Back from a customer who builds servo drives and sells them through dealers, who fit them to feed screws on new and older machine tools. They need a matching motor: a permanent-magnet AC servo motor with a holding brake, tachogenerator and terminal box. Volume is 5,000 a year, and works cost should stay under €600.

Their drive is fixed. It feeds block currents from a 210 V link, 16 A continuous and 66 A for 0.2 s, and is set for six poles. It wants three rotor-position signals, 40 V of speed signal at 2000 rpm and a winding-temperature signal. The motor must give 10 N m at standstill, 9.5 N m at 2000 rpm (2 kW) and 40 N m peak. With its 24 V supply off, the brake must hold 15 N m.

A belt may pull 1 kN across the middle of the shaft end. Bearings should last 20,000 h at a mean 1000 rpm without regreasing.

It bolts to an IEC FF165 face: 130 j6 spigot, four holes on a 165 mm circle, 11 mm instead of the standard's 12. The shaft end is plain, 24 k6 x 50, with an M8 centre thread. Power comes through a Pg16 gland, signals through a 12-pin M23 connector. Dealers must be able to add an encoder on site (58 mm synchro flange, 50 mm pilot, 6 mm shaft).

Space is 310 mm behind the mounting face, 145 mm above the shaft axis including cables, and 165 mm wide, plus cable room on one side. One fitter lifts it, so 18 kg at most. Expect oil at the shaft, coolant spray and 40 °C air; IP64.

We are motor builders with our own winding shop, presses and light-metal foundry. Two limits: our pressure dies can't take plates of 10 mm or more, and motors are put together by hand at benches, so nothing may need connecting where a hand can't reach.

The designer's answer:

The flange settles the outline first. Its holes lie 58.3 mm from the axis each way, so a 142 mm square leaves 7.2 mm of metal outside each 11 mm hole. I keep that square for the housing too. The hard questions are getting 10 N m into the length, finding room for a brake, and bringing its wires to the terminal box.

**Torque within the length**

Ferrite magnets would be cheap. With 4 mm of magnet and 1 mm of magnetic gap they give about 0.32 T. Samarium-cobalt of 1.05 T gives 1.05 x 4 / (4 + 1.05) = 0.83 T. My stack is 85 mm long, and a ferrite one would need about 220 mm, which makes the motor over 410 mm behind the flange. So samarium-cobalt it is, and its cost has to be recovered elsewhere.

The stator has an 80 mm bore and 36 slots, two for each pole and phase. Eighteen like coils of eleven turns give 66 turns a phase. Two phases carry current at a time, so 264 conductors x 0.83 T x 0.085 m x 0.0395 m x 16 A = 11.8 N m. Short-pitched coils, slot mouths and stagger take some of that; I estimate 9.95 N m. At 66 A the iron saturates, and I estimate 40.8 N m. Both are close to the target and must be tested. The teeth are 3.6 mm wide on a 7.0 mm pitch, so they run at about 0.83 x 7.0 / 3.6 = 1.6 T.

About 0.62 N m/A means 0.62 x 209 rad/s = 130 V at 2000 rpm. The copper adds about 8 V hot, well inside 210 V.

A solid run of magnets would cog against the slots. I split the rotor into four packs, each turned 2.5° from the last, a quarter of a slot pitch. Small arc tiles, 72 in all, are bonded between nibs on the sheets, and a glass bandage holds them. An aluminium ring at each end takes balancing putty.

**A housing that grips the stator**

A cast housing needs a large core and a new die for each length. An extrusion needs one die and a saw, which suits the price. I choose 6063-T6, with a void in each corner for a tie rod. Housing and shields in aluminium weigh about 4 kg; in iron they would weigh nearly 11, and the motor would pass 18 kg.

The stack is shrunk in with 0.2 mm of grip on 130 mm. Aluminium outgrows steel by 0.0015 mm a kelvin here, so 0.07 mm is left at 110 °C. The loosest pairing starts at 0.14 mm and has almost nothing left at that temperature. A key in the stack's back guides it into the hot housing, and would also catch it if it slipped: 40 N m is 615 N there, or about 7 MPa on the keyway's side. But the key has 0.2 mm of play, so before release housings and stacks must be paired by size to keep the grip.

**The brake goes where the bolts need room**

The mounting bolts need clear space behind the flange. A brake at the rear would add its own length to that. I put it inside the neck instead, between the flange and the housing, where it costs almost nothing. The bought brake holds 18 N m. Its 4 mm pin, 31.5 mm from the axis, sees 18 / 0.0315 = 570 N, or 45 MPa in shear.

Four M4 face screws pull the brake body against the front bearing's outer ring. The body stands 0.3 mm off the shield, so the screws always clamp the ring. Inside those screws a 6205 fits; a 6305, 62 mm across, would run into them. With the bearings 180.5 mm apart, the belt puts 1000 x 229 / 180.5 = 1.27 kN on the front one. (14.8 / 1.27)³ gives 26,000 h at 1000 rpm. A slimmer 6005, at 11.9 kN, gives about 14,000 h and fails. The rear 6204 slides against a wave spring, so heat can lengthen the parts freely.

The C45 shaft's highest nominal bending stress is at the relief under the front bearing's rear edge, 24.4 mm across: about 47 N m / 1426 mm³ = 33 MPa. The circlip's groove in front of that bearing, 23.9 mm across, has 41 N m / 1340 mm³ = 31 MPa and a sharper notch. Even a notch factor of 4 makes about 130 MPa, and C45 endures about 250 MPa in reversed bending, so both are low for this steel.

The tie rods lie on the mounting circle. Rods, washers and nuts all go in through the 11 mm flange holes, so the outside needs no lugs. The price is 32 mm between flange and rod tips, enough for a hexagon M10 x 25 bolt, 31.4 mm long with its head, and no longer. A 3 mm dowel clocks each joint. If friction did nothing, the front one would carry 40 / 0.070 = 570 N, or 81 MPa.

The flange is 10 mm thick, too much for our pressure dies, so the front shield is gravity-cast in A356, with slides for the neck. Rear shield, cover, terminal box and lid are thinner and pressure-cast in A380. At 5,000 motors a year we punch 850,000 stator sheets, which pays for a progressive die.

**Wires past the stator**

The brake is in front and the terminal box near the rear. No hand reaches the brake's connector once the shield closes. So its leads lie in a groove in the stator's back, on a steel guard that carries a socket, and the brake's plug enters that socket as the shield goes home.

Cables leave the box sideways, because a gland on top would use up the height. The phases end on three M5 studs. The earth post screws into bare metal of the housing itself. One thermistor sits in each phase.

For feedback, one hub carries two magnet rings, for the tachogenerator and for three Hall switches (not in the model yet) 40° apart, which is 120° electrical with six poles. Their carrier turns to time the unit to the motor, and the board turns 4° each way to trim the switches. A plug in the side opens the way to the hub's set screw. Behind sits the 50 mm encoder seat, closed by a blank; a plugged port below lets a key reach the coupling.

Against oil there is a two-lipped FKM seal on a hardened track. O-rings of 2 mm cord in 1.6 mm gaps seal the shields, and nitrile gaskets the box, lid and cover.

**Order of work**

The wound stator goes into the hot housing, then the box is fitted and wired while the rear is open. The rotor, with brake and front shield on it, is led in from the front. Rear shield and tie rods follow, then feedback, timing, cover and lid. A new shaft seal goes in from inside, so the front shield must come off. The small lip in front protects the seal, but I have yet to ask the customer whether dealers can do that work.

**Against the hand-over note**

- 10 N m at standstill: missed as drawn. 9.5 N m at 2000 rpm and 40 N m peak: to be tested. By estimate the standstill torque is 0.05 N m short and the peak has 2% in hand, both before the seal's friction. Before release the stack, magnets included, must grow from 85 to 90 mm, for 9.95 x 90 / 85 = 10.5 N m, which is to be tested too; the 130 V then become 138 V, still well inside 210 V.
- Heat at 2 kW in 40 °C air: to be tested. Copper loses about 90 W cold at 16 A, and iron perhaps 60 W at speed. Ordinary polyester film belongs to the 130 °C class, and the thermistors trip at 145 °C, so before release the slot liners and wedges must change from PET to a class F laminate of polyester and aramid. The model still has the PET liners and wedges, and the 85 mm stack and magnets.
- Drive: six poles and thermistors are met; the three position signals stay open until the Hall switches are placed on the board; 40 V of speed signal is to be tested.
- Brake, 15 N m: met by its 18 N m rating.
- Shaft load and bearing life: met, 26,000 h at 1000 rpm against 20,000, but 13,000 h at a steady 2000. The grease's life is to be tested hot.
- Flange, shaft end, gland thread, connector: met, with a 130 j6 spigot, four 11 mm holes on 165 mm, 24 k6 x 50 with M8, Pg16, and M23 with 12 pins. On-site encoder: 50 mm seat, 6 mm shaft end and port are met, but only 33 mm of the 310 is left behind the seat, 28 mm with the longer stack, so a longer encoder overruns the space. Before release I must ask the customer whether the 310 mm also holds with an encoder fitted.
- Length: met, 281.4 mm of 310 over the blank's screws, 286.4 mm with the longer stack. Height above axis: met, 127.5 mm of 145. Width: met, 146.3 mm of 165 over the signal connector.
- Mass: about 16 kg added up, and half a kilo more with the longer stack, over the 15 kg I plan for but under 18; to be weighed.
- IP64: to be tested.
- Our dies and benches: met. The 10 mm flange is gravity-cast, and the one connector out of a hand's reach, the brake's, mates as the shield goes home.
- €600: not costed; parts, magnets first, and bench hours must be added up before release. The extruded housing, pressure-cast covers, like coils, standard bearings and bought brake serve it.

design.py (build123d, millimetres) builds the pieces and their assembly, and ends with product, the parts list, where each made piece names the folder of its shop programs. Its other words: bodies: what moves as one, the first standing still; joins: how the copies of a body hold; joints: a tree, each at 0 in the pose drawn; flexible: thin and springy; cables: drawn only; order: each copy with the way it comes from, and how far; show: about six seconds of the product at work; stands: false if it is held, hung or bolted down; mounted: what a wall, door or bench holds; part_of: the larger machine; in_place: wound, tied or threaded where it sits; carries: the load of its use; yearly: how many are made in a year; spec: the ratings, loads, sizes and flows of such a product; drives: what moves each axis; tools: tool points with their payload; tolerances: datums, sizes and fits that matter, by piece. Part 1 of 3:

FILE: design.py
"""Six-pole permanent-magnet AC servo motor: 10 N m, 2000 rpm, holding brake, tachogenerator and terminal box.

Stations (..._X) are measured along the shaft from the flange face to the rear. Pieces on the
shaft's axis are built with Z along it and Y up; the pieces of the terminal box with Z up.
"""
import math
from functools import cache

from build123d import *


# ---- Outline
SIDE, BODY_R = 142, 16
HOUSING_X, SHIELD_X, COVER_X, REAR_X = 58, 210, 256, 263
STOCK, GRAVITY_STOCK = 0.5, 1  # on the machined faces of pressure and gravity die castings
WALL = 3
DRAFT_OUT, DRAFT_IN = 1.5, 3
GASKET_T, GASKET_GAP, RIM_W = 1.5, 1.2, 1.4  # as cut, its rebate, and the metal rim that the screws draw tight
PITCH = {2.5: 0.45, 3: 0.5, 4: 0.7, 5: 0.8, 6: 1, 8: 1.25}
CLEARANCE = {2.5: 2.9, 3: 3.4, 4: 4.5, 5: 5.5}
LEAD_IN = 0.5

# ---- Front shield
FLANGE_T, FLANGE_R = 10, 10
SPIGOT_D, SPIGOT_H, BOLT_CIRCLE, BOLT_HOLE = 130, 3.5, 165, 11  # IEC 60072 FF165
SPIGOT_J6 = [-0.011, 0.014]  # ISO 286
NECK_AF, NECK_END, NECK_RIB, NECK_BLEND = 137, 48, 3.5, 2.5  # at its rear; the four main flats rise to the flange's edge, where their ribs run out
NECK_START, NECK_FLAT, NECK_EDGE_R = 11, 56, 3
RECESS_R, RECESS_X, RING_X = 52, 16, -2.5
TERRACE_R, TERRACE_X = 37, 12  # the raised floor under the face screws
HUB_R, HUB_X, LIP_D = 24, 3, 29
GROOVE_IN, GROOVE_OUT, GROOVE_X, BRIDGE_W, BRIDGE_X = 55.5, 61.5, 9, 14, -2
RIB_ANGLES, RIB_T, RIB_RISE_R = (15, 35, 55, 75), 2.6, 41  # 3 thick along their crests, which a poured die fills
FACE_SCREW_R = 31.5
FACE_SEAT_D, COPPER_RING = 8.5, (4.2, 8, 1)  # DIN 7603 under each face screw
NUT_SEAT_D, NUT_SEAT_X = 10.5, 49
REGISTER_D, REGISTER_H, REGISTER_BORE, REGISTER_PLAY = 134, 6, 127, 0.07  # both shields in the housing
RING_CORD, RING_GROOVE_D, RING_GROOVE_W, RING_GROOVE_AT = 2, 130.8, 2.7, 1.3
DOWEL_AT, DOWEL_D, DOWEL_L, DOWEL_DEPTH, DOWEL_PLAY = (23, 66.3), 3, 8, 4.5, 0.2

# ---- Bearings, seal and brake
# 1 kN at the shaft end puts 1.27 kN on the 6205 (C 14.8 kN): L10 is 26,000 h at a feed axis' mean 1000 rpm, 13,000 h at a steady 2000
FRONT_BEARING, FRONT_BEARING_X = (25, 52, 15), 16  # 6205, the largest that the face screws leave room for
REAR_BEARING, REAR_BEARING_X = (20, 47, 14), 197  # 6204
BALL_D = 7.94
SEAL, SEAL_X = (25, 35, 7), 5  # DIN 3760 AS, open toward the machine's oil and coolant, with grease between its two lips
TRACK_D, TRACK_LEAD, TRACK_HARD = 24.9, 20, (4, 13)  # its track is h11, so that the bearing slides over it; angle of its lead-in; the hardened length
CLIP_ROOM_D, CLIP_ROOM_X = 44, 13.5
WAVE_OD, WAVE_ID, WAVE_T, WAVE_H, WAVES = 46.5, 39, 0.6, 2, 3
BRAKE_D, BRAKE_BORE, BRAKE_X, BRAKE_FACE_X, BRAKE_GAP = 96, 45, 28.5, 49, 0.3
BRAKE_NIP = 0.3  # the brake sits on the bearing's outer ring, this far off the shield, so that the face screws clamp a ring of any width
BRAKE_PIN, BRAKE_PIN_SUNK, BRAKE_PIN_ANGLE, BRAKE_PIN_PLAY = (4, 12), 5, 45, 0.1  # clocks the brake in the shield
BRAKE_HUB_D, BRAKE_HUB_X, BRAKE_END_X, ARMATURE_T = 44, 35, 58, 4.5
# The hub slides on its key. With the shield on, the gap is set by a dial gauge on the armature, and locked by two set screws behind the shield's spigot
BRAKE_COLLAR_D, BRAKE_COLLAR_X, BRAKE_SCREW, BRAKE_SCREW_X, BRAKE_SEAT_X = 50, 72, (5, 6), 67, 76
KEY, KEY_X, KEY_DEPTH = (8, 7, 28), 58, 4  # DIN 6885 A
# The brake's plug enters a socket on the stator as the shield goes home
BRAKE_PLUG_X, PLUG_R, PLUG_NOSE, PLUG_SIDE = (30, 43, 50), 56, (6.4, 5), 9  # its foot's two ends and its tip; its middle; wide and high; the bodies' width
BRAKE_SOCKET_X, BRAKE_SOCKET_R = (45, 57), (52, 61.6)
GUARD_T, GUARD_W, GUARD_BLADE, GUARD_JOG, GUARD_JOG_X, GUARD_JOG_ANGLE, GUARD_BEND_R = 0.8, (4.8, 10), (6, 10), 3, 69, 30, 1.2  # widths in the groove and before it; it steps down ahead of the winding head

# ---- Shaft
SHAFT_END_D, SHAFT_END_L = 24, 50  # DIN 748, k6
SHAFT_END_K6 = [0.002, 0.015]  # ISO 286; the end is ground to the middle of this band
CENTRE_THREAD, CENTRE_DEPTH, CENTRE_MOUTH = 8, 19, 11  # DIN 332 D
BRAKE_SEAT_D, CORE_BORE, COLLAR_D, COLLAR_L, ABUTMENT_D = 30, 36, 40, 5, 26
STUB_D, STUB_X, STUB_FLAT, FLAT_L = 16, 218, 0.8, 8
PIN_D, PIN_X, SHAFT_TAIL_X = 6, 246, 258  # for the coupling of an add-on encoder
BEARING_GRIP, CORE_GRIP, SLIP = 0.01, 0.05, 0.02  # on the diameter
SEAT_K6 = [-0.008, 0.005]  # ISO 286 k6 of the bearings' seats, about their sizes with BEARING_GRIP
SPRING_CHAIN = 0.05  # plus or minus, on each length that sets the wave spring's room
FRONT_CLIP = (23.9, 1.2)  # DIN 471: groove, thickness
RELIEF_W, RELIEF_DEPTH = 2, 0.3

# ---- Stator and rotor
STACK_X, STACK_L, STATOR_D, BORE_D = 90, 85, 130, 80
STATOR_GRIP = 0.2  # shrunk in at 180 C; the housing gains 0.0015 a kelvin on the stack, so 0.07 is left at 110 C, which holds over 400 N m
STATOR_BAND = [-0.02, 0.09]  # of the sheets' rim; their die starts near the low end and wears larger
STATOR_SHEET, ROTOR_SHEET, TACHO_SHEET = 0.5, 1, 0.5
SLOTS, SLOT_MOUTH, SLOT_LIP, SLOT_END_R, TOOTH_W = 36, 2.2, 1, 53, 3.6
BACK_GROOVES, BACK_GROOVE_W, BACK_GROOVE_DEPTH, BACK_GROOVE_ANGLE = 6, 6, 2.2, 100
STATOR_KEY, STATOR_KEY_DEPTH, STATOR_KEY_ANGLE, STATOR_KEY_PLAY = (4, 4, 80), 2.6, 250, 0.2  # it guides the stack into the hot housing; play a side
LINER_T, LINER_OVER = 0.25, 2
WEDGE_T, WEDGE_R, WEDGE_END_R = 0.5, 42.2, 44.5  # centre of its bend and end of its legs, which lap the liner's by 2.4
COIL_SPAN, HEAD_L = 5, 24  # slots; the winding head's length
HEAD_IN, HEAD_OUT = (45.5, 50.5), (54, 60.5)  # radii of the head's two layers; the wedges pass under them
HEAD_LAYERS = (7, 19)  # from the stack: where the layers lie apart, with the phase paper between them
CORD_W, CORD_T, CORD_IN_R, THERMISTOR = 1, 0.8, 43.8, (2.2, 4, 6)
CORE_D, CORE_HOLE_D, CORE_HOLE_R, CORE_NIB = 70, 8, 25, (1.8, 0.6)  # a nib between each two poles places the tiles
POLES, TILES_ACROSS, TILE_RINGS, TILE_T, TILE_L, TILE_PITCH, TILE_ARC = 6, 3, 4, 4, 21, 19, 18.75
BANDAGE_T = 0.5
BALANCE_D, BALANCE_T, BALANCE_HOLES, BALANCE_HOLE_D, BALANCE_HOLE_R = 78, 3, 12, 4, 31

# ---- Housing
EXTRUDED_BORE, VOID_WALL, VOID_IN_R, VOID_R = 128, 5, 70.5, 5
REGISTER_DEPTH = REGISTER_H + 0.3
WINDOW_AT, WINDOW, WINDOW_R = (188.2, -10), (28.4, 28), 6  # the leads' way into the box
BOX_SCREWS = [(x, y) for x in (140, 196) for y in (-32, 32)]
PLATE, PLATE_X, PLATE_Z = (74, 26, 0.5), 99, 35.5
RIVET_PITCH, RIVET_D, RIVET_L = 64, 2.5, 5
DOT_D, DOT_T, DOT_X = 20, 0.2, 71.5
ROD_X, ROD_L, ROD_THREAD = 42, 177, 14

# ---- Rear shield and cover
SHIELD_TAPER = 0.8  # the die's draft on the rear shield's sides
WEB_T, ROOM_SIDE, ROOM_R = 4, 132.4, 11.5
REAR_HUB_R, SPRING_BORE = 28, 28
COVER_SCREW_AT, COVER_PILOT_D, COVER_PILOT_H, COVER_TAB_W = (63.5, -36), 133.6, 4, 12
HARNESS_HOLE_AT, HARNESS_HOLE, HARNESS_HOLE_R, HARNESS_D = (0, 55.7), (16, 10.5), 3, 4  # the harness' plug passes it
PLUG_X, PLUG_RECESS_D, PLUG_RECESS_DEPTH, PLUG_HEAD_D, PLUG_HEAD_T = 222, 20, 4, 18.5, 2.5
PLUG_THREAD, PLUG_PITCH, PLUG_L, PLUG_BOSS_L = 12, 1.5, 8, 12
PLUG_SLOT, PLUG_SLOT_ANGLE = (10, 2, 1.4), 25
SMALL_CORD, SMALL_RING_DEPTH = 1.5, 1.2  # O-rings of plug, bush, receptacle and blank
NOTCH, NOTCH_Z = (8, 1.5, 3), -40  # pry notches, one in each side: wide, deep, long
ENCODER_X, ENCODER_BOSS_D, ENCODER_PILOT, ENCODER_SCREW_R = 277, 78, 50, 33  # 58 mm synchro flange, with room for a coupling 22 long
PORT_X, PORT_R, PORT_PAD, PORT_SEAT_D = 269.5, 39.5, (13, 7), 11  # a key's way to the coupling's rear screw, from below
PORT_SCREW, PORT_RING = (6, 8), (6.2, 10, 1)
BLANK_T, BLANK_RING, BLANK_GROOVE_D, BLANK_GROOVE_W = 2, 54, 57.5, 2

# ---- Feedback unit
CARRIER_X, CARRIER_D, CARRIER_FLANGE_D, CARRIER_FLANGE_T, CARRIER_SUNK = 227, 84, 92, 2.2, 2
CLAMP_R, CLAMP, CLAMP_TOE = 51, (14.5, 13, 3), 8
TACHO_X, TACHO_L, TACHO_D, TACHO_BORE, TACHO_HEAD = 231.5, 8, 72, 42, 4
TACHO_SLOTS, TACHO_MOUTH, TACHO_END_R, TACHO_TOOTH = 18, 1.8, 28, 3.4
TACHO_RING, HALL_RING = (35, 41, 6.4), (24, 38, 3)  # bore, outside, length
# A flat under a pole boundary clocks each ring on the hub, and a dowel the stack in the carrier.
# Turning the carrier times the unit to the motor; turning the board in its slots trims the Hall switches to the tachogenerator
RING_FLAT, GLUE_PLAY, TACHO_NOTCH, BOARD_TRIM = 0.8, 0.06, (3.05, 2.2), 4
TACHO_COAT = 0.2
FEEDBACK_COLLAR_D, SCREEN_D, SCREEN_T = 28, 40, 2
BOARD_X, BOARD_D, BOARD_T, BOARD_HOLE, BOARD_SCREW_R, BOARD_SCREW_HOLE = 248.3, 85, 1.6, 20, 39, 2.7
BOARD_FLATS, BOARD_NOTCHES = (35, 31), (16, 24)  # distance from the middle and width of the notches at the harness' socket and the tachogenerator's
HALL_R, HALL_STEP = 16, 40
SOCKET_PITCH, SOCKET_L, SOCKET_RIM, PLUG_OUT = 2.5, 8.46, 1.72, 6.5  # Molex Nano-Fit, side entry
HARNESS_PINS, TACHO_PINS = (5, 2), (4, 1)  # across, rows
SOCKET_PEG_D, SOCKET_PEG_BACK = 1.7, 3.2

# ---- Terminal box
BOX_X, BOX_TOP, BOX_BASE, BOX_H, BOX_R = 173, (101, 108), (92, 100), 45.5, 4
CHANNEL_X, CHANNEL, CHANNEL_R, CHANNEL_W, BOX_GASKET_W = -3.5, (73, 82), 6, 5, 3.2  # the base's gasket lies ahead of the housing's seam
OVERHANG_X, OVERHANG_GAP = 36.5, 0.3  # the base stands clear of the rear shield
PAD_W, PAD_Y, PAD_T = 80, 54.3, 6
LID, LID_H, LID_SCREWS, LID_RECESS_D, LID_RECESS_DEPTH = (102, 109), 11, (88, 96), 9.5, 4
LID_GASKET_T, LID_GAP = 2, 1.6  # the gasket shows in the seam
LID_COLLAR_D, LID_POST_R, LID_LIP, LID_PLAY = 7, 5.3, (50, 2, 2), 0.3  # collars stop the lid on the box's posts, and four lips (long, thick, deep) centre it
PORT_Z, BUSH_X, RECEPTACLE_X = 22.3, -21, 23
BUSH_RIM_D, BUSH_RIM_T, BUSH_NOSE_D, BUSH_NOSE_T = 38, 3.5, 29, 3.5
ENTRY_THREAD, ENTRY_CORE, ENTRY_PITCH, ENTRY_FLANKS = 22.5, 21.2, 1.411, 80  # Pg16, DIN 40430
BUSH_THREAD, BUSH_PITCH, BUSH_L = 32, 1.5, 9
RECEPTACLE_SIDE, RECEPTACLE_T, RECEPTACLE_SCREWS, RECEPTACLE_L = 25, 2.5, 19.8, 21  # M23 flange receptacle
RECEPTACLE_NECK_D, RECEPTACLE_NOSE_D, RECEPTACLE_NOSE_L, RECEPTACLE_BORE = 20, 23, 9, 19
INSERT_D, INSERT_BACK, INSERT_FRONT, RECEPTACLE_HOLE, RECEPTACLE_RING = 15, 9, 14, 15.5, 16
CONTACT_D, CONTACT_SUNK = 1, 15
TERMINALS_Y, TERMINALS_Z, TERMINALS, TERMINAL_SCREWS, STUD_PITCH = 22, 12, (84, 22, 8), 70, 20
BARRIER_T, BARRIER_H, STUD_FLOOR = 2.5, 12, 4
BRAKE_TERMINAL_AT, BRAKE_TERMINAL, TERMINAL_POLES = (0, -31), (28, 16, 12), (-11.5, -6.5, 6.5, 11.5)  # brake, then thermistors
EARTH_AT, EARTH_HOLE_D, EARTH_POST = (-19, -29), 12, (10, 7, 7.5)  # screwed into the housing itself: body, stud, inner thread
SPOT_D, SPOT_DEPTH, SERRATED_T = 11, 0.3, 0.6  # bare spot faces under the earth post and the box screws' serrated washers
LUG_T, LUG_L, LUG_BARREL = 1, 17, 5
NUT_H, WASHER_T, LOCK_T = 4.7, 1, 0.5

# ---- Worked out
AXIS_Z = SIDE / 2
HOUSING_L, SHIELD_L = SHIELD_X - HOUSING_X, COVER_X - SHIELD_X
COVER_H, ENCODER_H = REAR_X - COVER_X, ENCODER_X - COVER_X
SHIELD_END_SIDE = SIDE - 2 * SHIELD_L * math.tan(math.radians(SHIELD_TAPER))
SHIELD_END_R, REBATE_Z = BODY_R - (SIDE - SHIELD_END_SIDE) / 2, SHIELD_L - GASKET_GAP
BOX_Z = SIDE
FRONT_HUB_X, EARTH_Z = BRAKE_X - BRAKE_NIP, EARTH_POST[0] - SPOT_DEPTH
STACK_END_X, GROOVE_R = STACK_X + STACK_L, STATOR_D / 2 - BACK_GROOVE_DEPTH
SLOT_ANGLE, SLOT_FOOT_R = 360 / SLOTS, BORE_D / 2 + SLOT_LIP
STATOR_SHEETS, ROTOR_SHEETS, TACHO_SHEETS = round(STACK_L / STATOR_SHEET), round(STACK_L / ROTOR_SHEET), round(TACHO_L / TACHO_SHEET)
COLLAR_X = STACK_X + STACK_L + BALANCE_T
SPRING_SEAT_X = REAR_BEARING_X + REAR_BEARING[2] + WAVE_H
TACHO_RING_X = TACHO_X + (TACHO_L - TACHO_RING[2]) / 2
HALL_RING_X = PIN_X - HALL_RING[2]
UP, DOWN = (Align.CENTER, Align.CENTER, Align.MIN), (Align.CENTER, Align.CENTER, Align.MAX)


def tan(degrees):
    return math.tan(math.radians(degrees))


def polar(r, degrees):
    return r * math.cos(math.radians(degrees)), r * math.sin(math.radians(degrees))


def circle_of(r, count, start=0):
    return [polar(r, start + 360 * k / count) for k in range(count)]


def corners_of(length, width):
    return [(i * length / 2, j * width / 2) for i, j in ((1, 1), (-1, 1), (-1, -1), (1, -1))]


TIE_RODS = circle_of(BOLT_CIRCLE / 2, 4, 45)
FACE_SCREWS = circle_of(FACE_SCREW_R, 4)
BRAKE_PIN_AT = polar(FACE_SCREW_R, BRAKE_PIN_ANGLE)
COVER_SCREWS = circle_of(math.hypot(*COVER_SCREW_AT), 4, math.degrees(math.atan2(COVER_SCREW_AT[1], COVER_SCREW_AT[0])))
CLAMP_SCREWS = circle_of(CLAMP_R, 3)
BOARD_SCREWS = circle_of(BOARD_SCREW_R, 3)
BLANK_SCREWS = circle_of(ENCODER_SCREW_R, 3, 90)
RIVETS_X = [PLATE_X - RIVET_PITCH / 2, PLATE_X + RIVET_PITCH / 2]
FLOOR_SCREWS = [(x - BOX_X, y) for x, y in BOX_SCREWS]
FLOOR_WINDOW_AT = (WINDOW_AT[0] - BOX_X, WINDOW_AT[1])
TERMINAL_POSTS = [(side * TERMINAL_SCREWS / 2, TERMINALS_Y) for side in (-1, 1)]
STUDS = [(k * STUD_PITCH, TERMINALS_Y) for k in (-1, 0, 1)]
CONTACTS = circle_of(5.8, 9, 90) + circle_of(2.2, 3, 30)
# Tapped holes: thread and its depth
BOX_TAP, ROD_TAP, COVER_TAP, CLAMP_TAP, BOARD_TAP = (5, 10), (5, 11), (4, 10), (3, 7), (2.5, 6)
LID_TAP, POST_TAP, EARTH_TAP, BLANK_TAP, BRAKE_TAP, RECEPTACLE_TAP = (4, 11.2), (4, 7.2), (5, 8.3), (3, 5.5), (4, 10.5), (2.5, 4.3)


# ---------------------------------------------------------------- features
def outline(points, plane=Plane.XY):
    """A polygon; a third number rounds that corner."""
    with BuildSketch(plane) as sketch:
        Polygon(*[p[:2] for p in points], align=None)
        for p in points:
            if len(p) > 2:
                fillet(sketch.vertices().sort_by_distance((*p[:2], 0))[0], p[2])
    return sketch.sketch


def turned(points, mode=Mode.ADD):
    """A section (radius, z), revolved about Z."""
    revolve(outline(points, Plane.XZ), Axis.Z, mode=mode)


def ring(bore, outside, length):
    with BuildPart() as part:
        Cylinder(outside / 2, length, align=UP)
        Hole(bore / 2)
    return part.part


def rounded(size, radius, z, at=(0, 0)):
    with BuildSketch(Plane.XY.offset(z)) as sketch:
        with Locations(at):
            RectangleRounded(*size, radius)
    return sketch.sketch


def bosses(places, d, foot, top, draft=DRAFT_OUT, mode=Mode.ADD):
    """Cones that are d across at top and widen toward foot: bosses, or the holes that core pins leave."""
    wide = d / 2 + abs(top - foot) * tan(draft)
    with Locations(*[(x, y, min(foot, top)) for x, y in places]):
        Cone(*((wide, d / 2) if top > foot else (d / 2, wide)), abs(top - foot), align=UP, mode=mode)


def rib(start, end, thick, foot, top, draft=2):
    """A drafted wall along X, of the given thickness at its top."""
    wide = thick / 2 + abs(top - foot) * tan(draft)
    with BuildPart() as part:
        extrude(outline([(-thick / 2, top), (thick / 2, top), (wide, foot), (-wide, foot)], Plane.YZ.offset(start)), end - start, dir=(1, 0, 0))
    return part.part


def blind(d, depth):
    Cylinder(d / 2, depth, align=DOWN, mode=Mode.SUBTRACT)


def tapped(d, depth):
    """A blind thread, and its core hole 1.6 pitches deeper."""
    blind(d, depth)
    blind(d - PITCH[d], core_depth(d, depth))


def core_depth(d, depth):
    return round(depth + 1.6 * PITCH[d], 1)


def level(part, z):
    """The largest flat face at that height."""
    return part.faces().filter_by(Plane.XY).filter_by(lambda face: abs(face.center().Z - z) < 0.01).sort_by(SortBy.AREA)[-1]


def notched(size, notch, radius, z):
    """A rectangle that leaves a post standing in each corner; notch: where the posts begin, from the middle."""
    a, b, (u, v) = size[0] / 2, size[1] / 2, notch
    quarter = lambda i, j: [(i * a, j * v, radius / 3), (i * u, j * v, radius), (i * u, j * b, radius / 3)][::i * j]
    return outline([*quarter(1, 1), *quarter(-1, 1), *quarter(-1, -1), *quarter(1, -1)], Plane.XY.offset(z))


def facing(direction, *points):
    """Places on a face that looks along direction."""
    return Locations(*[Plane(p, z_dir=direction).location for p in points])


def register(face, way):
    """The finished spigot of a shield, from its joint face to its end, with the O-ring's groove."""
    r, groove = (REGISTER_D - REGISTER_PLAY) / 2, RING_GROOVE_D / 2
    steps = [(r, 0), (r, RING_GROOVE_AT), (groove, RING_GROOVE_AT), (groove, RING_GROOVE_AT + RING_GROOVE_W), (r, RING_GROOVE_AT + RING_GROOVE_W),
             (r, REGISTER_H - LEAD_IN), (r - LEAD_IN, REGISTER_H)]
    return [(radius, face + way * z) for radius, z in steps]


def cast_register(face, way, stock=STOCK):
    r, bore = REGISTER_D / 2 + stock, REGISTER_BORE / 2
    return [(r + 0.2, face), (r, face + way * REGISTER_H), (bore, face + way * REGISTER_H), (bore - 0.3, face)]


# ---------------------------------------------------------------- front shield
OVER = SIDE * 0.71  # a radius beyond the corners
FRONT_BORE = [(FRONT_BEARING[1] / 2 + LEAD_IN, FRONT_HUB_X), (FRONT_BEARING[1] / 2, FRONT_HUB_X - 1), (FRONT_BEARING[1] / 2, FRONT_BEARING_X),
              (CLIP_ROOM_D / 2, FRONT_BEARING_X), (CLIP_ROOM_D / 2, CLIP_ROOM_X), (SEAL[1] / 2 + LEAD_IN, CLIP_ROOM_X), (SEAL[1] / 2, CLIP_ROOM_X - 1),
              (SEAL[1] / 2, SEAL_X), (LIP_D / 2, SEAL_X), (LIP_D / 2, HUB_X - 1)]
BRAKE_PIN_HOLE = (BRAKE_PIN[0] + BRAKE_PIN_PLAY, BRAKE_PIN[1] - BRAKE_PIN_SUNK + 0.5)
FLANGE_FACE = [(SPIGOT_D / 2 - LEAD_IN, -SPIGOT_H), (SPIGOT_D / 2, LEAD_IN - SPIGOT_H), (SPIGOT_D / 2, 0)]


def recess_rib():
    """One rib of the flange's recess: level with the hub, then sweeping up to the inner ring."""
    with BuildPart() as part:
        add(rib(HUB_R - 2, RECESS_R + 1, RIB_T, RECESS_X + 1, RING_X))
        with BuildSketch(Plane.XZ):
            with BuildLine():
                Polyline((RECESS_R + 1.5, RING_X + 0.5), (RECESS_R + 1.5, RECESS_X + 1), (0, RECESS_X + 1), (0, HUB_X + 0.5), (RIB_RISE_R, HUB_X + 0.5))
                TangentArc((RIB_RISE_R, HUB_X + 0.5), (RECESS_R + 1.5, RING_X + 0.5), tangent=(1, 0))
            make_face()
        extrude(amount=RIB_T * 2, both=True, mode=Mode.INTERSECT)
    return part.part


def neck_section(across, z):
    """An octagon whose main flats keep their width."""
    a, b = across / 2, NECK_FLAT / 2
    return outline([(x, y, NECK_EDGE_R) for x, y in ((a, -b), (a, b), (b, a), (-b, a), (-a, b), (-a, -b), (-b, -a), (b, -a))], Plane.XY.offset(z))


@cache
def front_casting():
    """The front shield as it leaves its gravity die; four slides form the neck."""
    stock = GRAVITY_STOCK
    middle, back, slope = (FLANGE_T + NECK_END) / 2, RECESS_X + 3.5, tan(DRAFT_OUT)
    inner, outer = BOLT_CIRCLE / 2 - 60, OVER - BOLT_CIRCLE / 2
    with BuildPart() as part:
        extrude(rounded((SIDE, SIDE), FLANGE_R, -stock), middle + stock)
        extrude(rounded((SIDE, SIDE), BODY_R, middle), HOUSING_X + stock - middle)
        plate = NECK_END - 0.3
        turned([(60, FLANGE_T + inner * slope), (OVER, FLANGE_T - outer * slope), (OVER, plate + outer * slope), (60, plate - inner * slope)], Mode.SUBTRACT)
        extrude(neck_section(SIDE, FLANGE_T - 2), NECK_START - FLANGE_T + 2)
        loft([neck_section(SIDE, NECK_START), neck_section(NECK_AF, NECK_END + 1)])
        roots = [e for e in part.edges() if NECK_AF / 2 - 1 < math.hypot((e @ 0.5).X, (e @ 0.5).Y) < NECK_AF / 2 + 6 and abs((e @ 0.5).Z - plate) < 0.5
                 and max(abs((e @ 0.5).X), abs((e @ 0.5).Y)) < SIDE / 2 - 0.5]
        fillet(roots, NECK_BLEND - 0.5)
        with Locations((0, 0, FLANGE_T - 2)):
            for turn in (0, 90):
                Box(SIDE, NECK_RIB, NECK_END - FLANGE_T + 4, rotation=(0, 0, turn), align=UP)
        # spigots
        turned([(0, 0), (0, RING_X), (GROOVE_OUT - 2, RING_X), (GROOVE_OUT - 2, -SPIGOT_H), (SPIGOT_D / 2 + stock, -SPIGOT_H), (SPIGOT_D / 2 + stock + 0.2, 0)])
        turned(cast_register(HOUSING_X, 1, stock))
        # recess, ring groove and their ribs
        turned([(HUB_R, HUB_X), (HUB_R + 0.4, TERRACE_X, 0.8), (TERRACE_R, TERRACE_X, 1), (TERRACE_R + 0.4, RECESS_X, 1), (RECESS_R - 0.8, RECESS_X, 2),
                (RECESS_R, RING_X), (RECESS_R, -5), (0, -5), (0, HUB_X)], Mode.SUBTRACT)
        turned([(GROOVE_IN - 0.1, -5), (GROOVE_IN + 0.5, GROOVE_X, 1), (GROOVE_OUT - 0.6, GROOVE_X, 1), (GROOVE_OUT + 0.1, -5)], Mode.SUBTRACT)
        sweeping, web = recess_rib(), rib(GROOVE_IN - 1, GROOVE_OUT + 1, WALL, GROOVE_X + 1, HUB_X + 0.5)
        for angle in RIB_ANGLES:
            with PolarLocations(0, 4, angle):
                add(sweeping)
                if angle in (RIB_ANGLES[0], RIB_ANGLES[-1]):
                    add(web)
        floors = part.faces().filter_by(Plane.XY).filter_by(lambda face: round(face.center().Z, 2) in (TERRACE_X, RECESS_X))
        fillet(floors.edges().filter_by(GeomType.LINE), 0.7)
        bridge = rib(GROOVE_IN - 1.5, GROOVE_OUT + 1, BRIDGE_W, GROOVE_X + 1, BRIDGE_X, DRAFT_IN)
        with PolarLocations(0, 4, 45):
            add(bridge)
        # the brake's room and the bearing's hub
        hub, wall = FRONT_BEARING[1] / 2 + 4.5, REGISTER_BORE / 2 - 0.25
        cored = [(FRONT_BEARING[1] / 2 - stock, FRONT_HUB_X + stock), (FRONT_BEARING[1] / 2 - stock - 0.6, FRONT_BEARING_X + stock), (CLIP_ROOM_D / 2 - stock, FRONT_BEARING_X + stock),
                 (CLIP_ROOM_D / 2 - stock - 0.2, CLIP_ROOM_X + stock), (SEAL[1] / 2 - stock, CLIP_ROOM_X + stock), (SEAL[1] / 2 - stock - 0.5, SEAL_X + stock),
                 (LIP_D / 2 - stock, SEAL_X + stock), (LIP_D / 2 - stock - 0.3, HUB_X - 1)]
        turned([(0, HUB_X - 1), (0, HOUSING_X + stock), (wall, HOUSING_X + stock), (wall - 1.6, GROOVE_X + 3.5, 1.5), (GROOVE_IN, GROOVE_X + 3.5, 1.5),
                (GROOVE_IN - 0.5, back, 3), (hub + 0.5, back, 1.5), (hub, FRONT_HUB_X + stock), *cored], Mode.SUBTRACT)
        bosses([*FACE_SCREWS, BRAKE_PIN_AT], 9.5, back - 1, FRONT_HUB_X + stock, 2)
        bosses(TIE_RODS, BOLT_HOLE - 2.5, -stock, FLANGE_T - 1.5, DRAFT_IN, Mode.SUBTRACT)
    return part.part


def make_front_shield():
    with BuildPart() as part:
        add(front_casting())
        turned([*FLANGE_FACE, (OVER, 0), (OVER, -5), (FLANGE_FACE[0][0], -5)], Mode.SUBTRACT)
        spigot = register(HOUSING_X, 1)
        turned([*spigot, (spigot[-1][0], HOUSING_X + 8), (OVER, HOUSING_X + 8), (OVER, HOUSING_X)], Mode.SUBTRACT)
        turned([(0, FRONT_HUB_X + 2), (BRAKE_D / 2, FRONT_HUB_X + 2), (BRAKE_D / 2, FRONT_HUB_X), *FRONT_BORE, (0, HUB_X - 1)], Mode.SUBTRACT)
        with Locations(*[(x, y, 0) for x, y in TIE_RODS]):
            Cylinder(BOLT_HOLE / 2, FLANGE_T + 1, align=UP, mode=Mode.SUBTRACT)
            Cylinder(NUT_SEAT_D / 2, NUT_SEAT_X, align=UP, mode=Mode.SUBTRACT)
            Hole(CLEARANCE[5] / 2)
        with Locations(*[(x, y, TERRACE_X) for x, y in FACE_SCREWS]):
            Cylinder(FACE_SEAT_D / 2, COPPER_RING[2], align=UP, mode=Mode.SUBTRACT)
            Cylinder(CLEARANCE[4] / 2, BRAKE_X, align=UP, mode=Mode.SUBTRACT)
        with Locations((*DOWEL_AT, HOUSING_X)):
            blind(DOWEL_D + DOWEL_PLAY, DOWEL_DEPTH)
        with Locations((*BRAKE_PIN_AT, FRONT_HUB_X)):
            blind(*BRAKE_PIN_HOLE)
            Cone(0, BRAKE_PIN_HOLE[0] / 2 + LEAD_IN, BRAKE_PIN_HOLE[0] / 2 + LEAD_IN, align=DOWN, mode=Mode.SUBTRACT)
    return part.part


# ---------------------------------------------------------------- housing
def housing_section():
    """The extrusion: a round bore with the stator's keyway, and a void in each corner for a tie rod."""
    with BuildSketch() as voids:
        RectangleRounded(SIDE - 2 * VOID_WALL, SIDE - 2 * VOID_WALL, BODY_R - VOID_WALL)
        Circle(VOID_IN_R, mode=Mode.SUBTRACT)
        fillet([v for v in voids.vertices() if math.hypot(v.X, v.Y) < VOID_IN_R + 0.1], VOID_R)
    with BuildSketch() as section:
        RectangleRounded(SIDE, SIDE, BODY_R)
        Circle(EXTRUDED_BORE / 2, mode=Mode.SUBTRACT)
        add(voids.sketch, mode=Mode.SUBTRACT)
        with PolarLocations(STATOR_D / 2 - STATOR_KEY_DEPTH + STATOR_KEY_PLAY, 1, STATOR_KEY_ANGLE):
            RectangleRounded(2 * STATOR_KEY[1], STATOR_KEY[0] + 2 * STATOR_KEY_PLAY, 0.5, mode=Mode.SUBTRACT)
    return section.sketch


STATOR_STOP = STACK_X + STACK_L - HOUSING_X
EARTH_SEAT = (EARTH_AT[1], SIDE / 2, BOX_X + EARTH_AT[0] - HOUSING_X)
HOUSING_FRONT_BORE = [(REGISTER_D / 2 + LEAD_IN, 0), (REGISTER_D / 2, 1), (REGISTER_D / 2, REGISTER_DEPTH), (STATOR_D / 2 + LEAD_IN, REGISTER_DEPTH),
                      (STATOR_D / 2, REGISTER_DEPTH + 1), (STATOR_D / 2, STATOR_STOP)]
HOUSING_REAR_BORE = [(r, HOUSING_L - z) for r, z in HOUSING_FRONT_BORE[:3]]


def make_housing():
    with BuildPart() as part:
        extrude(housing_section(), HOUSING_L)
        for bore in (HOUSING_FRONT_BORE, HOUSING_REAR_BORE):
            turned([(0, bore[0][1]), *bore, (0, bore[-1][1])], Mode.SUBTRACT)
        with BuildSketch(Plane((WINDOW_AT[1], SIDE / 2, WINDOW_AT[0] - HOUSING_X), x_dir=(0, 0, 1), z_dir=(0, 1, 0))):
            RectangleRounded(*WINDOW, WINDOW_R)
        extrude(amount=-SIDE / 4, mode=Mode.SUBTRACT)
        with facing((0, 1, 0), *[(y, SIDE / 2, x - HOUSING_X) for x, y in BOX_SCREWS]):
            tapped(*BOX_TAP)
        with facing((-1, 0, 0), *[(-SIDE / 2, PLATE_Z, x - HOUSING_X) for x in RIVETS_X]):
            blind(RIVET_D, RIVET_L + 0.5)
        for z, way in ((0, -1), (HOUSING_L, 1)):
            with facing((0, 0, way), (*DOWEL_AT, z)):
                blind(DOWEL_D - BEARING_GRIP, DOWEL_DEPTH)
                blind(DOWEL_D - 0.2, DOWEL_DEPTH + 0.5)
        with facing((0, 1, 0), EARTH_SEAT):
            blind(SPOT_D, SPOT_DEPTH)
            tapped(*EARTH_TAP)
    return part.part


def make_tie_rod():
    with BuildPart() as part:
        Cylinder(ROD_TAP[0] / 2, ROD_L, align=UP)
        chamfer(part.edges().filter_by(GeomType.CIRCLE), LEAD_IN)
    return part.part


def make_rating_plate():
    with BuildPart() as part:
        with BuildSketch():
            RectangleRounded(*PLATE[:2], 0.5)
            with GridLocations(RIVET_PITCH, 0, 2, 1):
                Circle(RIVET_D / 2 + 0.15, mode=Mode.SUBTRACT)
        extrude(amount=PLATE[2])
    return part.part


def make_red_dot():
    with BuildPart() as part:
        Cylinder(DOT_D / 2, DOT_T, align=UP)
    return part.part


# ---------------------------------------------------------------- rear shield and cover
REAR_HUB_Z, SPRING_SEAT_Z = REAR_BEARING_X - 1 - SHIELD_X, SPRING_SEAT_X - SHIELD_X
CARRIER_Z, PLUG_Z = CARRIER_X - SHIELD_X, PLUG_X - SHIELD_X
REAR_SEAT_R = (REAR_BEARING[1] + BEARING_GRIP) / 2
REAR_BORE = [(REAR_SEAT_R + LEAD_IN, REAR_HUB_Z), (REAR_SEAT_R, REAR_HUB_Z + LEAD_IN), (REAR_SEAT_R, SPRING_SEAT_Z)]
CARRIER_SEAT = [(CARRIER_FLANGE_D / 2 + 0.3, CARRIER_Z + CARRIER_SUNK), (CARRIER_FLANGE_D / 2, CARRIER_Z + CARRIER_SUNK - 0.3), (CARRIER_FLANGE_D / 2, CARRIER_Z)]
COVER_SEAT = [(COVER_PILOT_D / 2 + 0.3, REBATE_Z), (COVER_PILOT_D / 2, REBATE_Z - 0.3), (COVER_PILOT_D / 2, SHIELD_L - COVER_PILOT_H - 0.5)]
PLUG_FACE = Plane((-SIDE / 2, 0, PLUG_Z), x_dir=(0, 0, 1), z_dir=(-1, 0, 0))


def plug_core():
    """What the die's slide forms of the side plug's hole."""
    wide, narrow = PLUG_RECESS_D / 2 - STOCK, (PLUG_THREAD - PLUG_PITCH) / 2 - 0.3
    with BuildPart() as part:
        turned([(0, 1), (wide, 1), (wide - 0.3, STOCK - PLUG_RECESS_DEPTH), (narrow, STOCK - PLUG_RECESS_DEPTH), (narrow - 0.5, -PLUG_BOSS_L - 1), (0, -PLUG_BOSS_L - 1)])
    return PLUG_FACE * part.part


@cache
def rear_casting():
    """The rear shield as it leaves the die."""
    top, seat = SHIELD_L + STOCK, CARRIER_Z + CARRIER_SUNK + STOCK
    with BuildPart() as part:
        extrude(rounded((SIDE, SIDE), BODY_R, -STOCK), top + STOCK, taper=SHIELD_TAPER)
        extrude(rounded((ROOM_SIDE, ROOM_SIDE), ROOM_R, top), WEB_T - top, taper=DRAFT_OUT, mode=Mode.SUBTRACT)
        fillet(level(part, WEB_T).edges(), 1.5)
        extrude(rounded((SHIELD_END_SIDE - 2 * RIM_W,) * 2, SHIELD_END_R - RIM_W, REBATE_Z), top - REBATE_Z, taper=-DRAFT_OUT, mode=Mode.SUBTRACT)
        with PolarLocations(0, 4), Locations((-SIDE / 2, NOTCH_Z, SHIELD_L - NOTCH[2])):
            Box(2 * NOTCH[1] + SIDE - SHIELD_END_SIDE, NOTCH[0], NOTCH[2] + 1, align=UP, mode=Mode.SUBTRACT)
        # spigot, bearing hub and the ring that takes the feedback carrier
        turned(cast_register(0, -1))
        turned([(0, REAR_HUB_Z), (REAR_HUB_R, REAR_HUB_Z), (REAR_HUB_R + 0.5, -STOCK, 1.5), (REAR_HUB_R + 3, -STOCK), (REAR_HUB_R + 3, WEB_T),
                (REAR_HUB_R - 2, SPRING_SEAT_Z + 3.5), (0, SPRING_SEAT_Z + 3.5)])
        turned([(0, REAR_HUB_Z), (REAR_SEAT_R - STOCK, REAR_HUB_Z), (REAR_SEAT_R - STOCK - 0.7, SPRING_SEAT_Z - STOCK), (SPRING_BORE / 2 + 0.3, SPRING_SEAT_Z - STOCK),
                (SPRING_BORE / 2, SPRING_SEAT_Z + 3.5), (0, SPRING_SEAT_Z + 3.5)], Mode.SUBTRACT)
        r = CARRIER_FLANGE_D / 2
        with BuildPart():
            turned([(r - 2.9, WEB_T), (r - 2.2, seat), (r + 2, seat), (r + 2.7, WEB_T)])
            add(rib(-r - 5, -r + 5, 10, seat, WEB_T, DRAFT_IN), mode=Mode.SUBTRACT)  # the key's way to the hub's set screw
        spoke = rib(REAR_HUB_R - 3, BOLT_CIRCLE / 2, 2.5, WEB_T - 1, WEB_T + 5)
        with PolarLocations(0, 4, 45):
            add(spoke)
        # bosses
        bosses(CLAMP_SCREWS, 7.5, WEB_T - 1, seat)
        with BuildPart():
            post, reach = core_depth(*ROD_TAP) + 3, TIE_RODS[0][0]
            for x, y in corners_of(2 * reach + 10, 2 * reach + 10):
                extrude(rounded((20, 20), 5, post, (x, y)), WEB_T - 1 - post, taper=-DRAFT_OUT)
            extrude(rounded((SIDE - 4, SIDE - 4), BODY_R - 2, 0), post, mode=Mode.INTERSECT)
        bosses(circle_of(BOLT_CIRCLE / 2 + 6.5, 4, 45), 2.6, -STOCK, 9, DRAFT_IN, Mode.SUBTRACT)
        bosses(COVER_SCREWS, 8, WEB_T - 1, REBATE_Z, SHIELD_TAPER)
        bosses([(x * 1.02, y * 1.02) for x, y in COVER_SCREWS], 2.6, -STOCK, 9, DRAFT_IN, Mode.SUBTRACT)
        bosses([DOWEL_AT], 7, WEB_T - 1, DOWEL_DEPTH + 3.5)
        with BuildSketch(Plane((PLUG_BOSS_L - SIDE / 2, 0, PLUG_Z), x_dir=(0, 1, 0), z_dir=(1, 0, tan(DRAFT_OUT)))):
            with BuildLine():
                r, foot = PLUG_RECESS_D / 2 + 1, WEB_T - 1 - PLUG_Z
                Polyline((r, 0), (r + 0.5, foot), (-r - 0.5, foot), (-r, 0))
                RadiusArc((-r, 0), (r, 0), r + 0.02)
            make_face()
        extrude(amount=PLUG_BOSS_L - 2, dir=(-1, 0, 0))
        add(plug_core(), mode=Mode.SUBTRACT)
        extrude(rounded(HARNESS_HOLE, HARNESS_HOLE_R, -STOCK, HARNESS_HOLE_AT), WEB_T + STOCK, taper=-DRAFT_IN, mode=Mode.SUBTRACT)
        bosses(TIE_RODS, 2.8, -STOCK, ROD_TAP[1] - 2, DRAFT_IN, Mode.SUBTRACT)
    return part.part


def make_rear_shield():
    with BuildPart() as part:
        add(rear_casting())
        spigot = register(0, -1)
        turned([*spigot, (spigot[-1][0], -8), (OVER, -8), (OVER, 0)], Mode.SUBTRACT)
        turned([(0, REAR_HUB_Z), *REAR_BORE, (0, SPRING_SEAT_Z)], Mode.SUBTRACT)
        turned([(0, CARRIER_Z), (0, SHIELD_L + 1), (OVER, SHIELD_L + 1), (OVER, SHIELD_L), (COVER_SEAT[0][0], SHIELD_L), *COVER_SEAT, (CLAMP_R + 5, COVER_SEAT[-1][1]),
                (CLAMP_R + 5, CARRIER_SEAT[0][1]), *CARRIER_SEAT], Mode.SUBTRACT)
        with facing((0, 0, -1), *[(x, y, 0) for x, y in TIE_RODS]):
            tapped(*ROD_TAP)
        with facing((0, 0, -1), (*DOWEL_AT, 0)):
            blind(DOWEL_D + DOWEL_PLAY, DOWEL_DEPTH)
        with Locations(*[(x, y, REBATE_Z) for x, y in COVER_SCREWS]):
            tapped(*COVER_TAP)
        with Locations(*[(x, y, CARRIER_Z + CARRIER_SUNK) for x, y in CLAMP_SCREWS]):
            tapped(*CLAMP_TAP)
        with Locations(PLUG_FACE):
            blind(PLUG_RECESS_D, PLUG_RECESS_DEPTH)
            blind(PLUG_THREAD + 4, PLUG_RECESS_DEPTH + SMALL_RING_DEPTH)
            blind(PLUG_THREAD, PLUG_BOSS_L + 1)
    return part.part


def male_thread(d, pitch, length):
    """A short thread below z = 0, with its relief and its chamfer."""
    root = d / 2 - 0.7 * pitch
    return [(root, 0), (root, -1.5 * pitch), (d / 2, -1.5 * pitch), (d / 2, 1 - length), (d / 2 - 1, -length)]


PLUG_SECTION = [(0, PLUG_HEAD_T), (PLUG_HEAD_D / 2 - LEAD_IN, PLUG_HEAD_T), (PLUG_HEAD_D / 2, PLUG_HEAD_T - LEAD_IN), (PLUG_HEAD_D / 2, 0),
                *male_thread(PLUG_THREAD, PLUG_PITCH, PLUG_L), (0, -PLUG_L)]


def make_side_plug():
    with BuildPart() as part:
        turned(PLUG_SECTION)
        with BuildSketch(Plane.XY.offset(PLUG_HEAD_T)):
            SlotOverall(*PLUG_SLOT[:2])
        extrude(amount=-PLUG_SLOT[2], mode=Mode.SUBTRACT)
    return part.part


@cache
def cover_casting():
    """The rear cover as it leaves the die."""
    under, r = COVER_H - WALL, ENCODER_BOSS_D / 2
    with BuildPart() as part:
        extrude(rounded((SHIELD_END_SIDE, SHIELD_END_SIDE), SHIELD_END_R, -STOCK), COVER_H + STOCK, taper=DRAFT_OUT)
        fillet(part.faces().sort_by(Axis.Z)[-1].edges(), 1.5)
        extrude(rounded((ROOM_SIDE, ROOM_SIDE), ROOM_R, -STOCK), under + STOCK, taper=5, mode=Mode.SUBTRACT)
        fillet(level(part, under).edges(), 1)
        turned([(0, under), (r + 3, under), (r + 3, COVER_H), (r + 0.4, COVER_H, 1.5), (r, ENCODER_H + STOCK), (0, ENCODER_H + STOCK)])
        turned([(0, under), (r - 2.6, under), (r - 3.1, ENCODER_H - 4, 1), (ENCODER_PILOT / 2 - STOCK, ENCODER_H - 4), (ENCODER_PILOT / 2 - STOCK - 0.3, ENCODER_H + STOCK),
                (0, ENCODER_H + STOCK)], Mode.SUBTRACT)
        bosses(BLANK_SCREWS, 8, ENCODER_H - 3, under + 0.5, DRAFT_OUT)
        loft([rounded((PORT_PAD[0] + 2 * lean, PORT_PAD[1] + lean), 1.5, z, (0, PORT_PAD[1] / 2 - PORT_R - 0.3 - 1.5 * lean))
              for z, lean in ((under, (ENCODER_H - under) * tan(1)), (ENCODER_H + STOCK, 0))])
        bosses(COVER_SCREWS, 9, under + 1, -STOCK, DRAFT_IN)
        bosses(COVER_SCREWS, CLEARANCE[4], -STOCK, COVER_H, DRAFT_IN, Mode.SUBTRACT)
        with BuildPart(mode=Mode.PRIVATE) as tab:  # four of them centre the cover in the shield
            pilot = COVER_PILOT_D / 2
            turned([(pilot - 3.5, under + 1), (pilot - 3, -COVER_PILOT_H), (pilot + STOCK, -COVER_PILOT_H), (pilot + STOCK + 0.3, under + 1)])
            add(rib(pilot - 8, pilot + 2, COVER_TAB_W, under + 1, -COVER_PILOT_H, DRAFT_IN), mode=Mode.INTERSECT)
        with PolarLocations(0, 4):
            add(tab.part)
    return part.part


COVER_PILOT = [((COVER_PILOT_D - REGISTER_PLAY) / 2 - LEAD_IN, -COVER_PILOT_H), ((COVER_PILOT_D - REGISTER_PLAY) / 2, LEAD_IN - COVER_PILOT_H), ((COVER_PILOT_D - REGISTER_PLAY) / 2, 0)]
PORT_FACE = Plane((0, -PORT_R, PORT_X - COVER_X), x_dir=(1, 0, 0), z_dir=(0, -1, 0))
ENCODER_BORE = [(ENCODER_PILOT / 2 + LEAD_IN, ENCODER_H), (ENCODER_PILOT / 2, ENCODER_H - LEAD_IN), (ENCODER_PILOT / 2, ENCODER_H - 5)]


def make_rear_cover():
    with BuildPart() as part:
        add(cover_casting())
        turned([*COVER_PILOT, (OVER, 0), (OVER, -5), (COVER_PILOT[0][0], -5)], Mode.SUBTRACT)
        turned([(0, ENCODER_H + 1), (OVER, ENCODER_H + 1), (OVER, ENCODER_H), *ENCODER_BORE, (0, ENCODER_BORE[-1][1])], Mode.SUBTRACT)
        with Locations(*[(x, y, ENCODER_H) for x, y in BLANK_SCREWS]):
            tapped(*BLANK_TAP)
        with Locations((0, 0, ENCODER_H - SMALL_RING_DEPTH)):
            add(ring(BLANK_GROOVE_D - 2 * BLANK_GROOVE_W, BLANK_GROOVE_D, SMALL_RING_DEPTH), mode=Mode.SUBTRACT)
        with Locations(PORT_FACE):
            Cylinder(PORT_SEAT_D / 2, 2, align=UP, mode=Mode.SUBTRACT)
            blind(PORT_SCREW[0], PORT_PAD[1] + 1)
    return part.part


def holed_disc(d, bore, places, hole_d, thickness):
    with BuildPart() as part:
        with BuildSketch():
            Circle(d / 2)
            if bore:
                Circle(bore / 2, mode=Mode.SUBTRACT)
            with Locations(*places):
                Circle(hole_d / 2, mode=Mode.SUBTRACT)
        extrude(amount=thickness)
    return part.part


def make_encoder_blank():
    return holed_disc(ENCODER_BOSS_D, 0, BLANK_SCREWS, CLEARANCE[3], BLANK_T)


def frame_gasket(size, radius, opening, opening_r, screws, hole_d, thickness):
    """A frame with an ear round each screw. Its back is self-adhesive."""
    with BuildPart() as part:
        with BuildSketch():
            RectangleRounded(*size, radius)
            RectangleRounded(*opening, opening_r, mode=Mode.SUBTRACT)
            with Locations(*screws):
                Circle(hole_d / 2 + 2.2)
                Circle(hole_d / 2, mode=Mode.SUBTRACT)
        extrude(amount=thickness)
    return part.part

def make_cover_gasket():
    """Stuck on the cover round its tabs, which centre it before it reaches the shield's rebate"""
    inset, opening = RIM_W + 0.2, COVER_PILOT_D + 0.2
    return frame_gasket((SHIELD_END_SIDE - 2 * inset,) * 2, SHIELD_END_R - inset, (opening, opening), ROOM_R, COVER_SCREWS, CLEARANCE[4], GASKET_T)


# ---------------------------------------------------------------- stator
def slot_half_width(r, slots=SLOTS, tooth=TOOTH_W):
    """The teeth have parallel sides, so a slot widens outward."""
    return r * tan(180 / slots) - tooth / 2 / math.cos(math.pi / slots)


def slot_shape(foot, end, inset=0, slots=SLOTS, tooth=TOOTH_W):
    """A slot along +X, from the radius foot to its round end about the radius end, less inset at its sides and round end."""
    half = math.pi / slots
    radius = slot_half_width(end, slots, tooth) * math.cos(half) - inset
    x, y = end - radius * math.sin(half), radius * math.cos(half)
    low = y - (x - foot) * math.tan(half)
    with BuildSketch() as sketch:
        with BuildLine():
            Polyline((x, y), (foot, low), (foot, -low), (x, -y))
            ThreePointArc((x, -y), (end + radius, 0), (x, y))
        make_face()
    return sketch.sketch


def open_slot(bore, slots, mouth, end, tooth):
    """A slot with its mouth toward the bore."""
    slot = slot_shape(bore / 2 + SLOT_LIP, end, 0, slots, tooth)
    with BuildSketch() as sketch:
        add(slot)
        with Locations((bore / 2 + SLOT_LIP / 2, 0)):
            Rectangle(SLOT_LIP * 2, mouth)
    return sketch.sketch


def lamination(outside, bore, slots, *slot_sizes):
    slot = open_slot(bore, slots, *slot_sizes)
    with BuildSketch() as sketch:
        Circle(outside / 2)
        Circle(bore / 2, mode=Mode.SUBTRACT)
        with PolarLocations(0, slots, 180 / slots):
            add(slot, mode=Mode.SUBTRACT)
    return sketch.sketch


STATOR_SLOT = (BORE_D, SLOTS, SLOT_MOUTH, SLOT_END_R, TOOTH_W)
TACHO_SLOT = (TACHO_BORE, TACHO_SLOTS, TACHO_MOUTH, TACHO_END_R, TACHO_TOOTH)


def make_stator_lamination():
    sheet = lamination(STATOR_D + STATOR_GRIP, *STATOR_SLOT)
    with BuildPart() as part:
        with BuildSketch():
            add(sheet)
            with PolarLocations(STATOR_D / 2, BACK_GROOVES, BACK_GROOVE_ANGLE):  # they line the sheets up; the top one takes the brake's leads
                RectangleRounded(2 * BACK_GROOVE_DEPTH, BACK_GROOVE_W, 0.5, mode=Mode.SUBTRACT)
            with PolarLocations(STATOR_D / 2, 1, STATOR_KEY_ANGLE):
                RectangleRounded(2 * STATOR_KEY_DEPTH, STATOR_KEY[0] - SLIP, 0.3, mode=Mode.SUBTRACT)
        extrude(amount=STATOR_SHEET)
    return part.part


LINER_L, WEDGE_INSET = STACK_L + 2 * LINER_OVER, LINER_T + SLIP


def make_slot_liner():
    outer, inner = slot_shape(SLOT_FOOT_R, SLOT_END_R), slot_shape(SLOT_FOOT_R - 1, SLOT_END_R, LINER_T)
    with BuildPart() as part:
        with BuildSketch():
            add(outer)
            add(inner, mode=Mode.SUBTRACT)
        extrude(amount=LINER_L)
    return part.part


def cup_shape(end, inset):
    """The slot from the wedge's round foot out to the radius end, less inset at its sides and round foot."""
    half = math.pi / SLOTS
    radius = slot_half_width(WEDGE_R) * math.cos(half) - inset
    x, y = WEDGE_R - radius * math.sin(half), radius * math.cos(half)
    high = y + (end - x) * math.tan(half)
    with BuildSketch() as sketch:
        with BuildLine():
            Polyline((x, y), (end, high), (end, -high), (x, -y))
            ThreePointArc((x, -y), (WEDGE_R - radius, 0), (x, y))
        make_face()
    return sketch.sketch


def make_slot_wedge():
    """A U that shuts the slot's mouth from inside the liner."""
    outer, inner = cup_shape(WEDGE_END_R, WEDGE_INSET), cup_shape(WEDGE_END_R + 1, WEDGE_INSET + WEDGE_T)
    with BuildPart() as part:
        with BuildSketch():
            add(outer)
            add(inner, mode=Mode.SUBTRACT)
        extrude(amount=LINER_L)
    return part.part


def bundle(radii, angle, half, z):
    """The section of a bundle of wires in the winding head."""
    return outline([polar(radii[0], angle - half), polar(radii[1], angle - half), polar(radii[1], angle + half), polar(radii[0], angle + half)], Plane.XY.offset(z))


def make_stator_coil():
    """Eleven turns in two slots, with a diamond-shaped head at each end. The single wires and the glass tape round each head are drawn as one bundle"""
    span, straight = COIL_SPAN * SLOT_ANGLE, STACK_L / 2 + LINER_OVER + 1
    in_slot, nose, wide = (HEAD_IN[0], SLOT_END_R), STACK_L / 2 + HEAD_LAYERS[1], 0.9 * SLOT_ANGLE
    step, apart = WEDGE_END_R + 0.1, STACK_L / 2 + HEAD_LAYERS[0]
    side = slot_shape(step, SLOT_END_R, LINER_T) + cup_shape(step, WEDGE_INSET + WEDGE_T + 0.1)
    with BuildPart() as part:
        for start, layer in ((0, HEAD_IN), (span, HEAD_OUT)):
            extrude(side.rotate(Axis.Z, start), straight)
            loft([bundle(in_slot, start, 2, straight), bundle(layer, start, wide / 2, apart),
                  bundle(layer, (start + span / 2) / 2, wide, (apart + nose) / 2), bundle(layer, span / 2, wide, nose)], ruled=True)
        loft([bundle((HEAD_IN[0], HEAD_OUT[1]), span / 2, wide, nose), bundle((HEAD_IN[0] + 2.5, HEAD_OUT[1] - 2.5), span / 2, wide - 2.5, STACK_L / 2 + HEAD_L)], ruled=True)
        mirror(about=Plane.XY)
    return part.part


def make_phase_paper():
    """Between the two layers of a winding head, where the phases cross."""
    return ring(2 * HEAD_IN[1] + 0.1, 2 * (HEAD_IN[1] + LINER_T) + 0.1, HEAD_LAYERS[1] - HEAD_LAYERS[0])


def make_lacing():
    """A stitch round the winding head between each two coils, and the run from stitch to stitch. The cord is drawn square"""
    with BuildPart(mode=Mode.PRIVATE) as stitch:
        with BuildSketch(Plane.XZ):
            with Locations(((CORD_IN_R + HEAD_OUT[1] + CORD_T) / 2, HEAD_LAYERS[1] / 2 + CORD_T / 2)):
                size = HEAD_OUT[1] + CORD_T - CORD_IN_R, HEAD_LAYERS[1] + CORD_T
                RectangleRounded(*size, 2 * CORD_T)
                RectangleRounded(*[side - 2 * CORD_T for side in size], CORD_T, mode=Mode.SUBTRACT)
        extrude(amount=CORD_W / 2, both=True)
    with BuildPart() as part:
        add(ring(2 * (HEAD_OUT[1] - CORD_W - 1), 2 * (HEAD_OUT[1] - 1), CORD_T))
        with PolarLocations(0, SLOTS // 2):
            add(stitch.part)
    return part.part


def make_thermistor():
    with BuildPart() as part:
        Box(*THERMISTOR, align=DOWN)
        fillet(part.edges().filter_by(Axis.Z), 0.8)
    return part.part


def guard_line():
    """Corners (station, radius) of the lead guard's inner face, from its rear end."""
    low = GROOVE_R - GUARD_JOG
    return [(STACK_END_X, GROOVE_R), (GUARD_JOG_X, GROOVE_R), (GUARD_JOG_X - GUARD_JOG / tan(GUARD_JOG_ANGLE), low), (BRAKE_SOCKET_X[1] - GUARD_BLADE[1], low)]


def guard_plan(blade_x):
    """Tongue, shoulders that bear on the stack, and blade; the blade starts at blade_x."""
    tongue, wide, blade, tip = GUARD_W[0] / 2, GUARD_W[1] / 2, GUARD_BLADE[0] / 2, blade_x - GUARD_BLADE[1]
    half = [(STACK_END_X, tongue, 0.5), (STACK_X, tongue, 0.4), (STACK_X, wide, 0.5), (blade_x, wide, 0.5), (blade_x, blade), (tip, blade, 1)]
    return outline([*half, *[(x, -y, *r) for x, y, *r in half[::-1]]])


def make_lead_guard():
    """It keeps the brake's leads off the punched edges of their groove and carries their socket; X is the station and Z the radius."""
    rear, first, second, front = guard_line()
    shift = GUARD_T * tan(GUARD_JOG_ANGLE / 2)
    side = [rear, (*first, GUARD_BEND_R), (*second, GUARD_BEND_R + GUARD_T), front, (front[0], front[1] + GUARD_T),
            (second[0] - shift, second[1] + GUARD_T, GUARD_BEND_R), (first[0] - shift, first[1] + GUARD_T, GUARD_BEND_R + GUARD_T), (rear[0], rear[1] + GUARD_T)]
    with BuildPart() as part:
        extrude(outline(side, Plane.XZ), GUARD_W[1], both=True)
        extrude(guard_plan(BRAKE_SOCKET_X[1]), STATOR_D, dir=(0, 0, 1), mode=Mode.INTERSECT)
    return part.part


def make_brake_socket():
    """X is the radius and Z the station; a slot in its roof grips the guard's blade, and its mouth is a funnel."""
    (front, rear), (low, high) = BRAKE_SOCKET_X, BRAKE_SOCKET_R
    mouth = PLUG_NOSE[1] + 0.2, PLUG_NOSE[0] + 0.2
    with BuildPart() as part:
        extrude(rounded((high - low, PLUG_SIDE), 0.8, front, ((low + high) / 2, 0)), rear - front)
        extrude(rounded(mouth, 0.5, front, (PLUG_R, 0)), BRAKE_PLUG_X[2] - front + 1, mode=Mode.SUBTRACT)
        extrude(rounded(mouth, 0.5, front + 0.8, (PLUG_R, 0)), -0.8, taper=-45, mode=Mode.SUBTRACT)
        with Locations((GROOVE_R - GUARD_JOG + GUARD_T / 2, 0, rear)):
            Box(GUARD_T - 2 * SLIP, GUARD_BLADE[0], GUARD_BLADE[1] + 0.5, align=DOWN, mode=Mode.SUBTRACT)
    return part.part


def make_star_point():
    with BuildPart() as part:
        Box(6, 9, 4, align=UP)
        fillet(part.edges().filter_by(Axis.Y), 1.2)
    return part.part
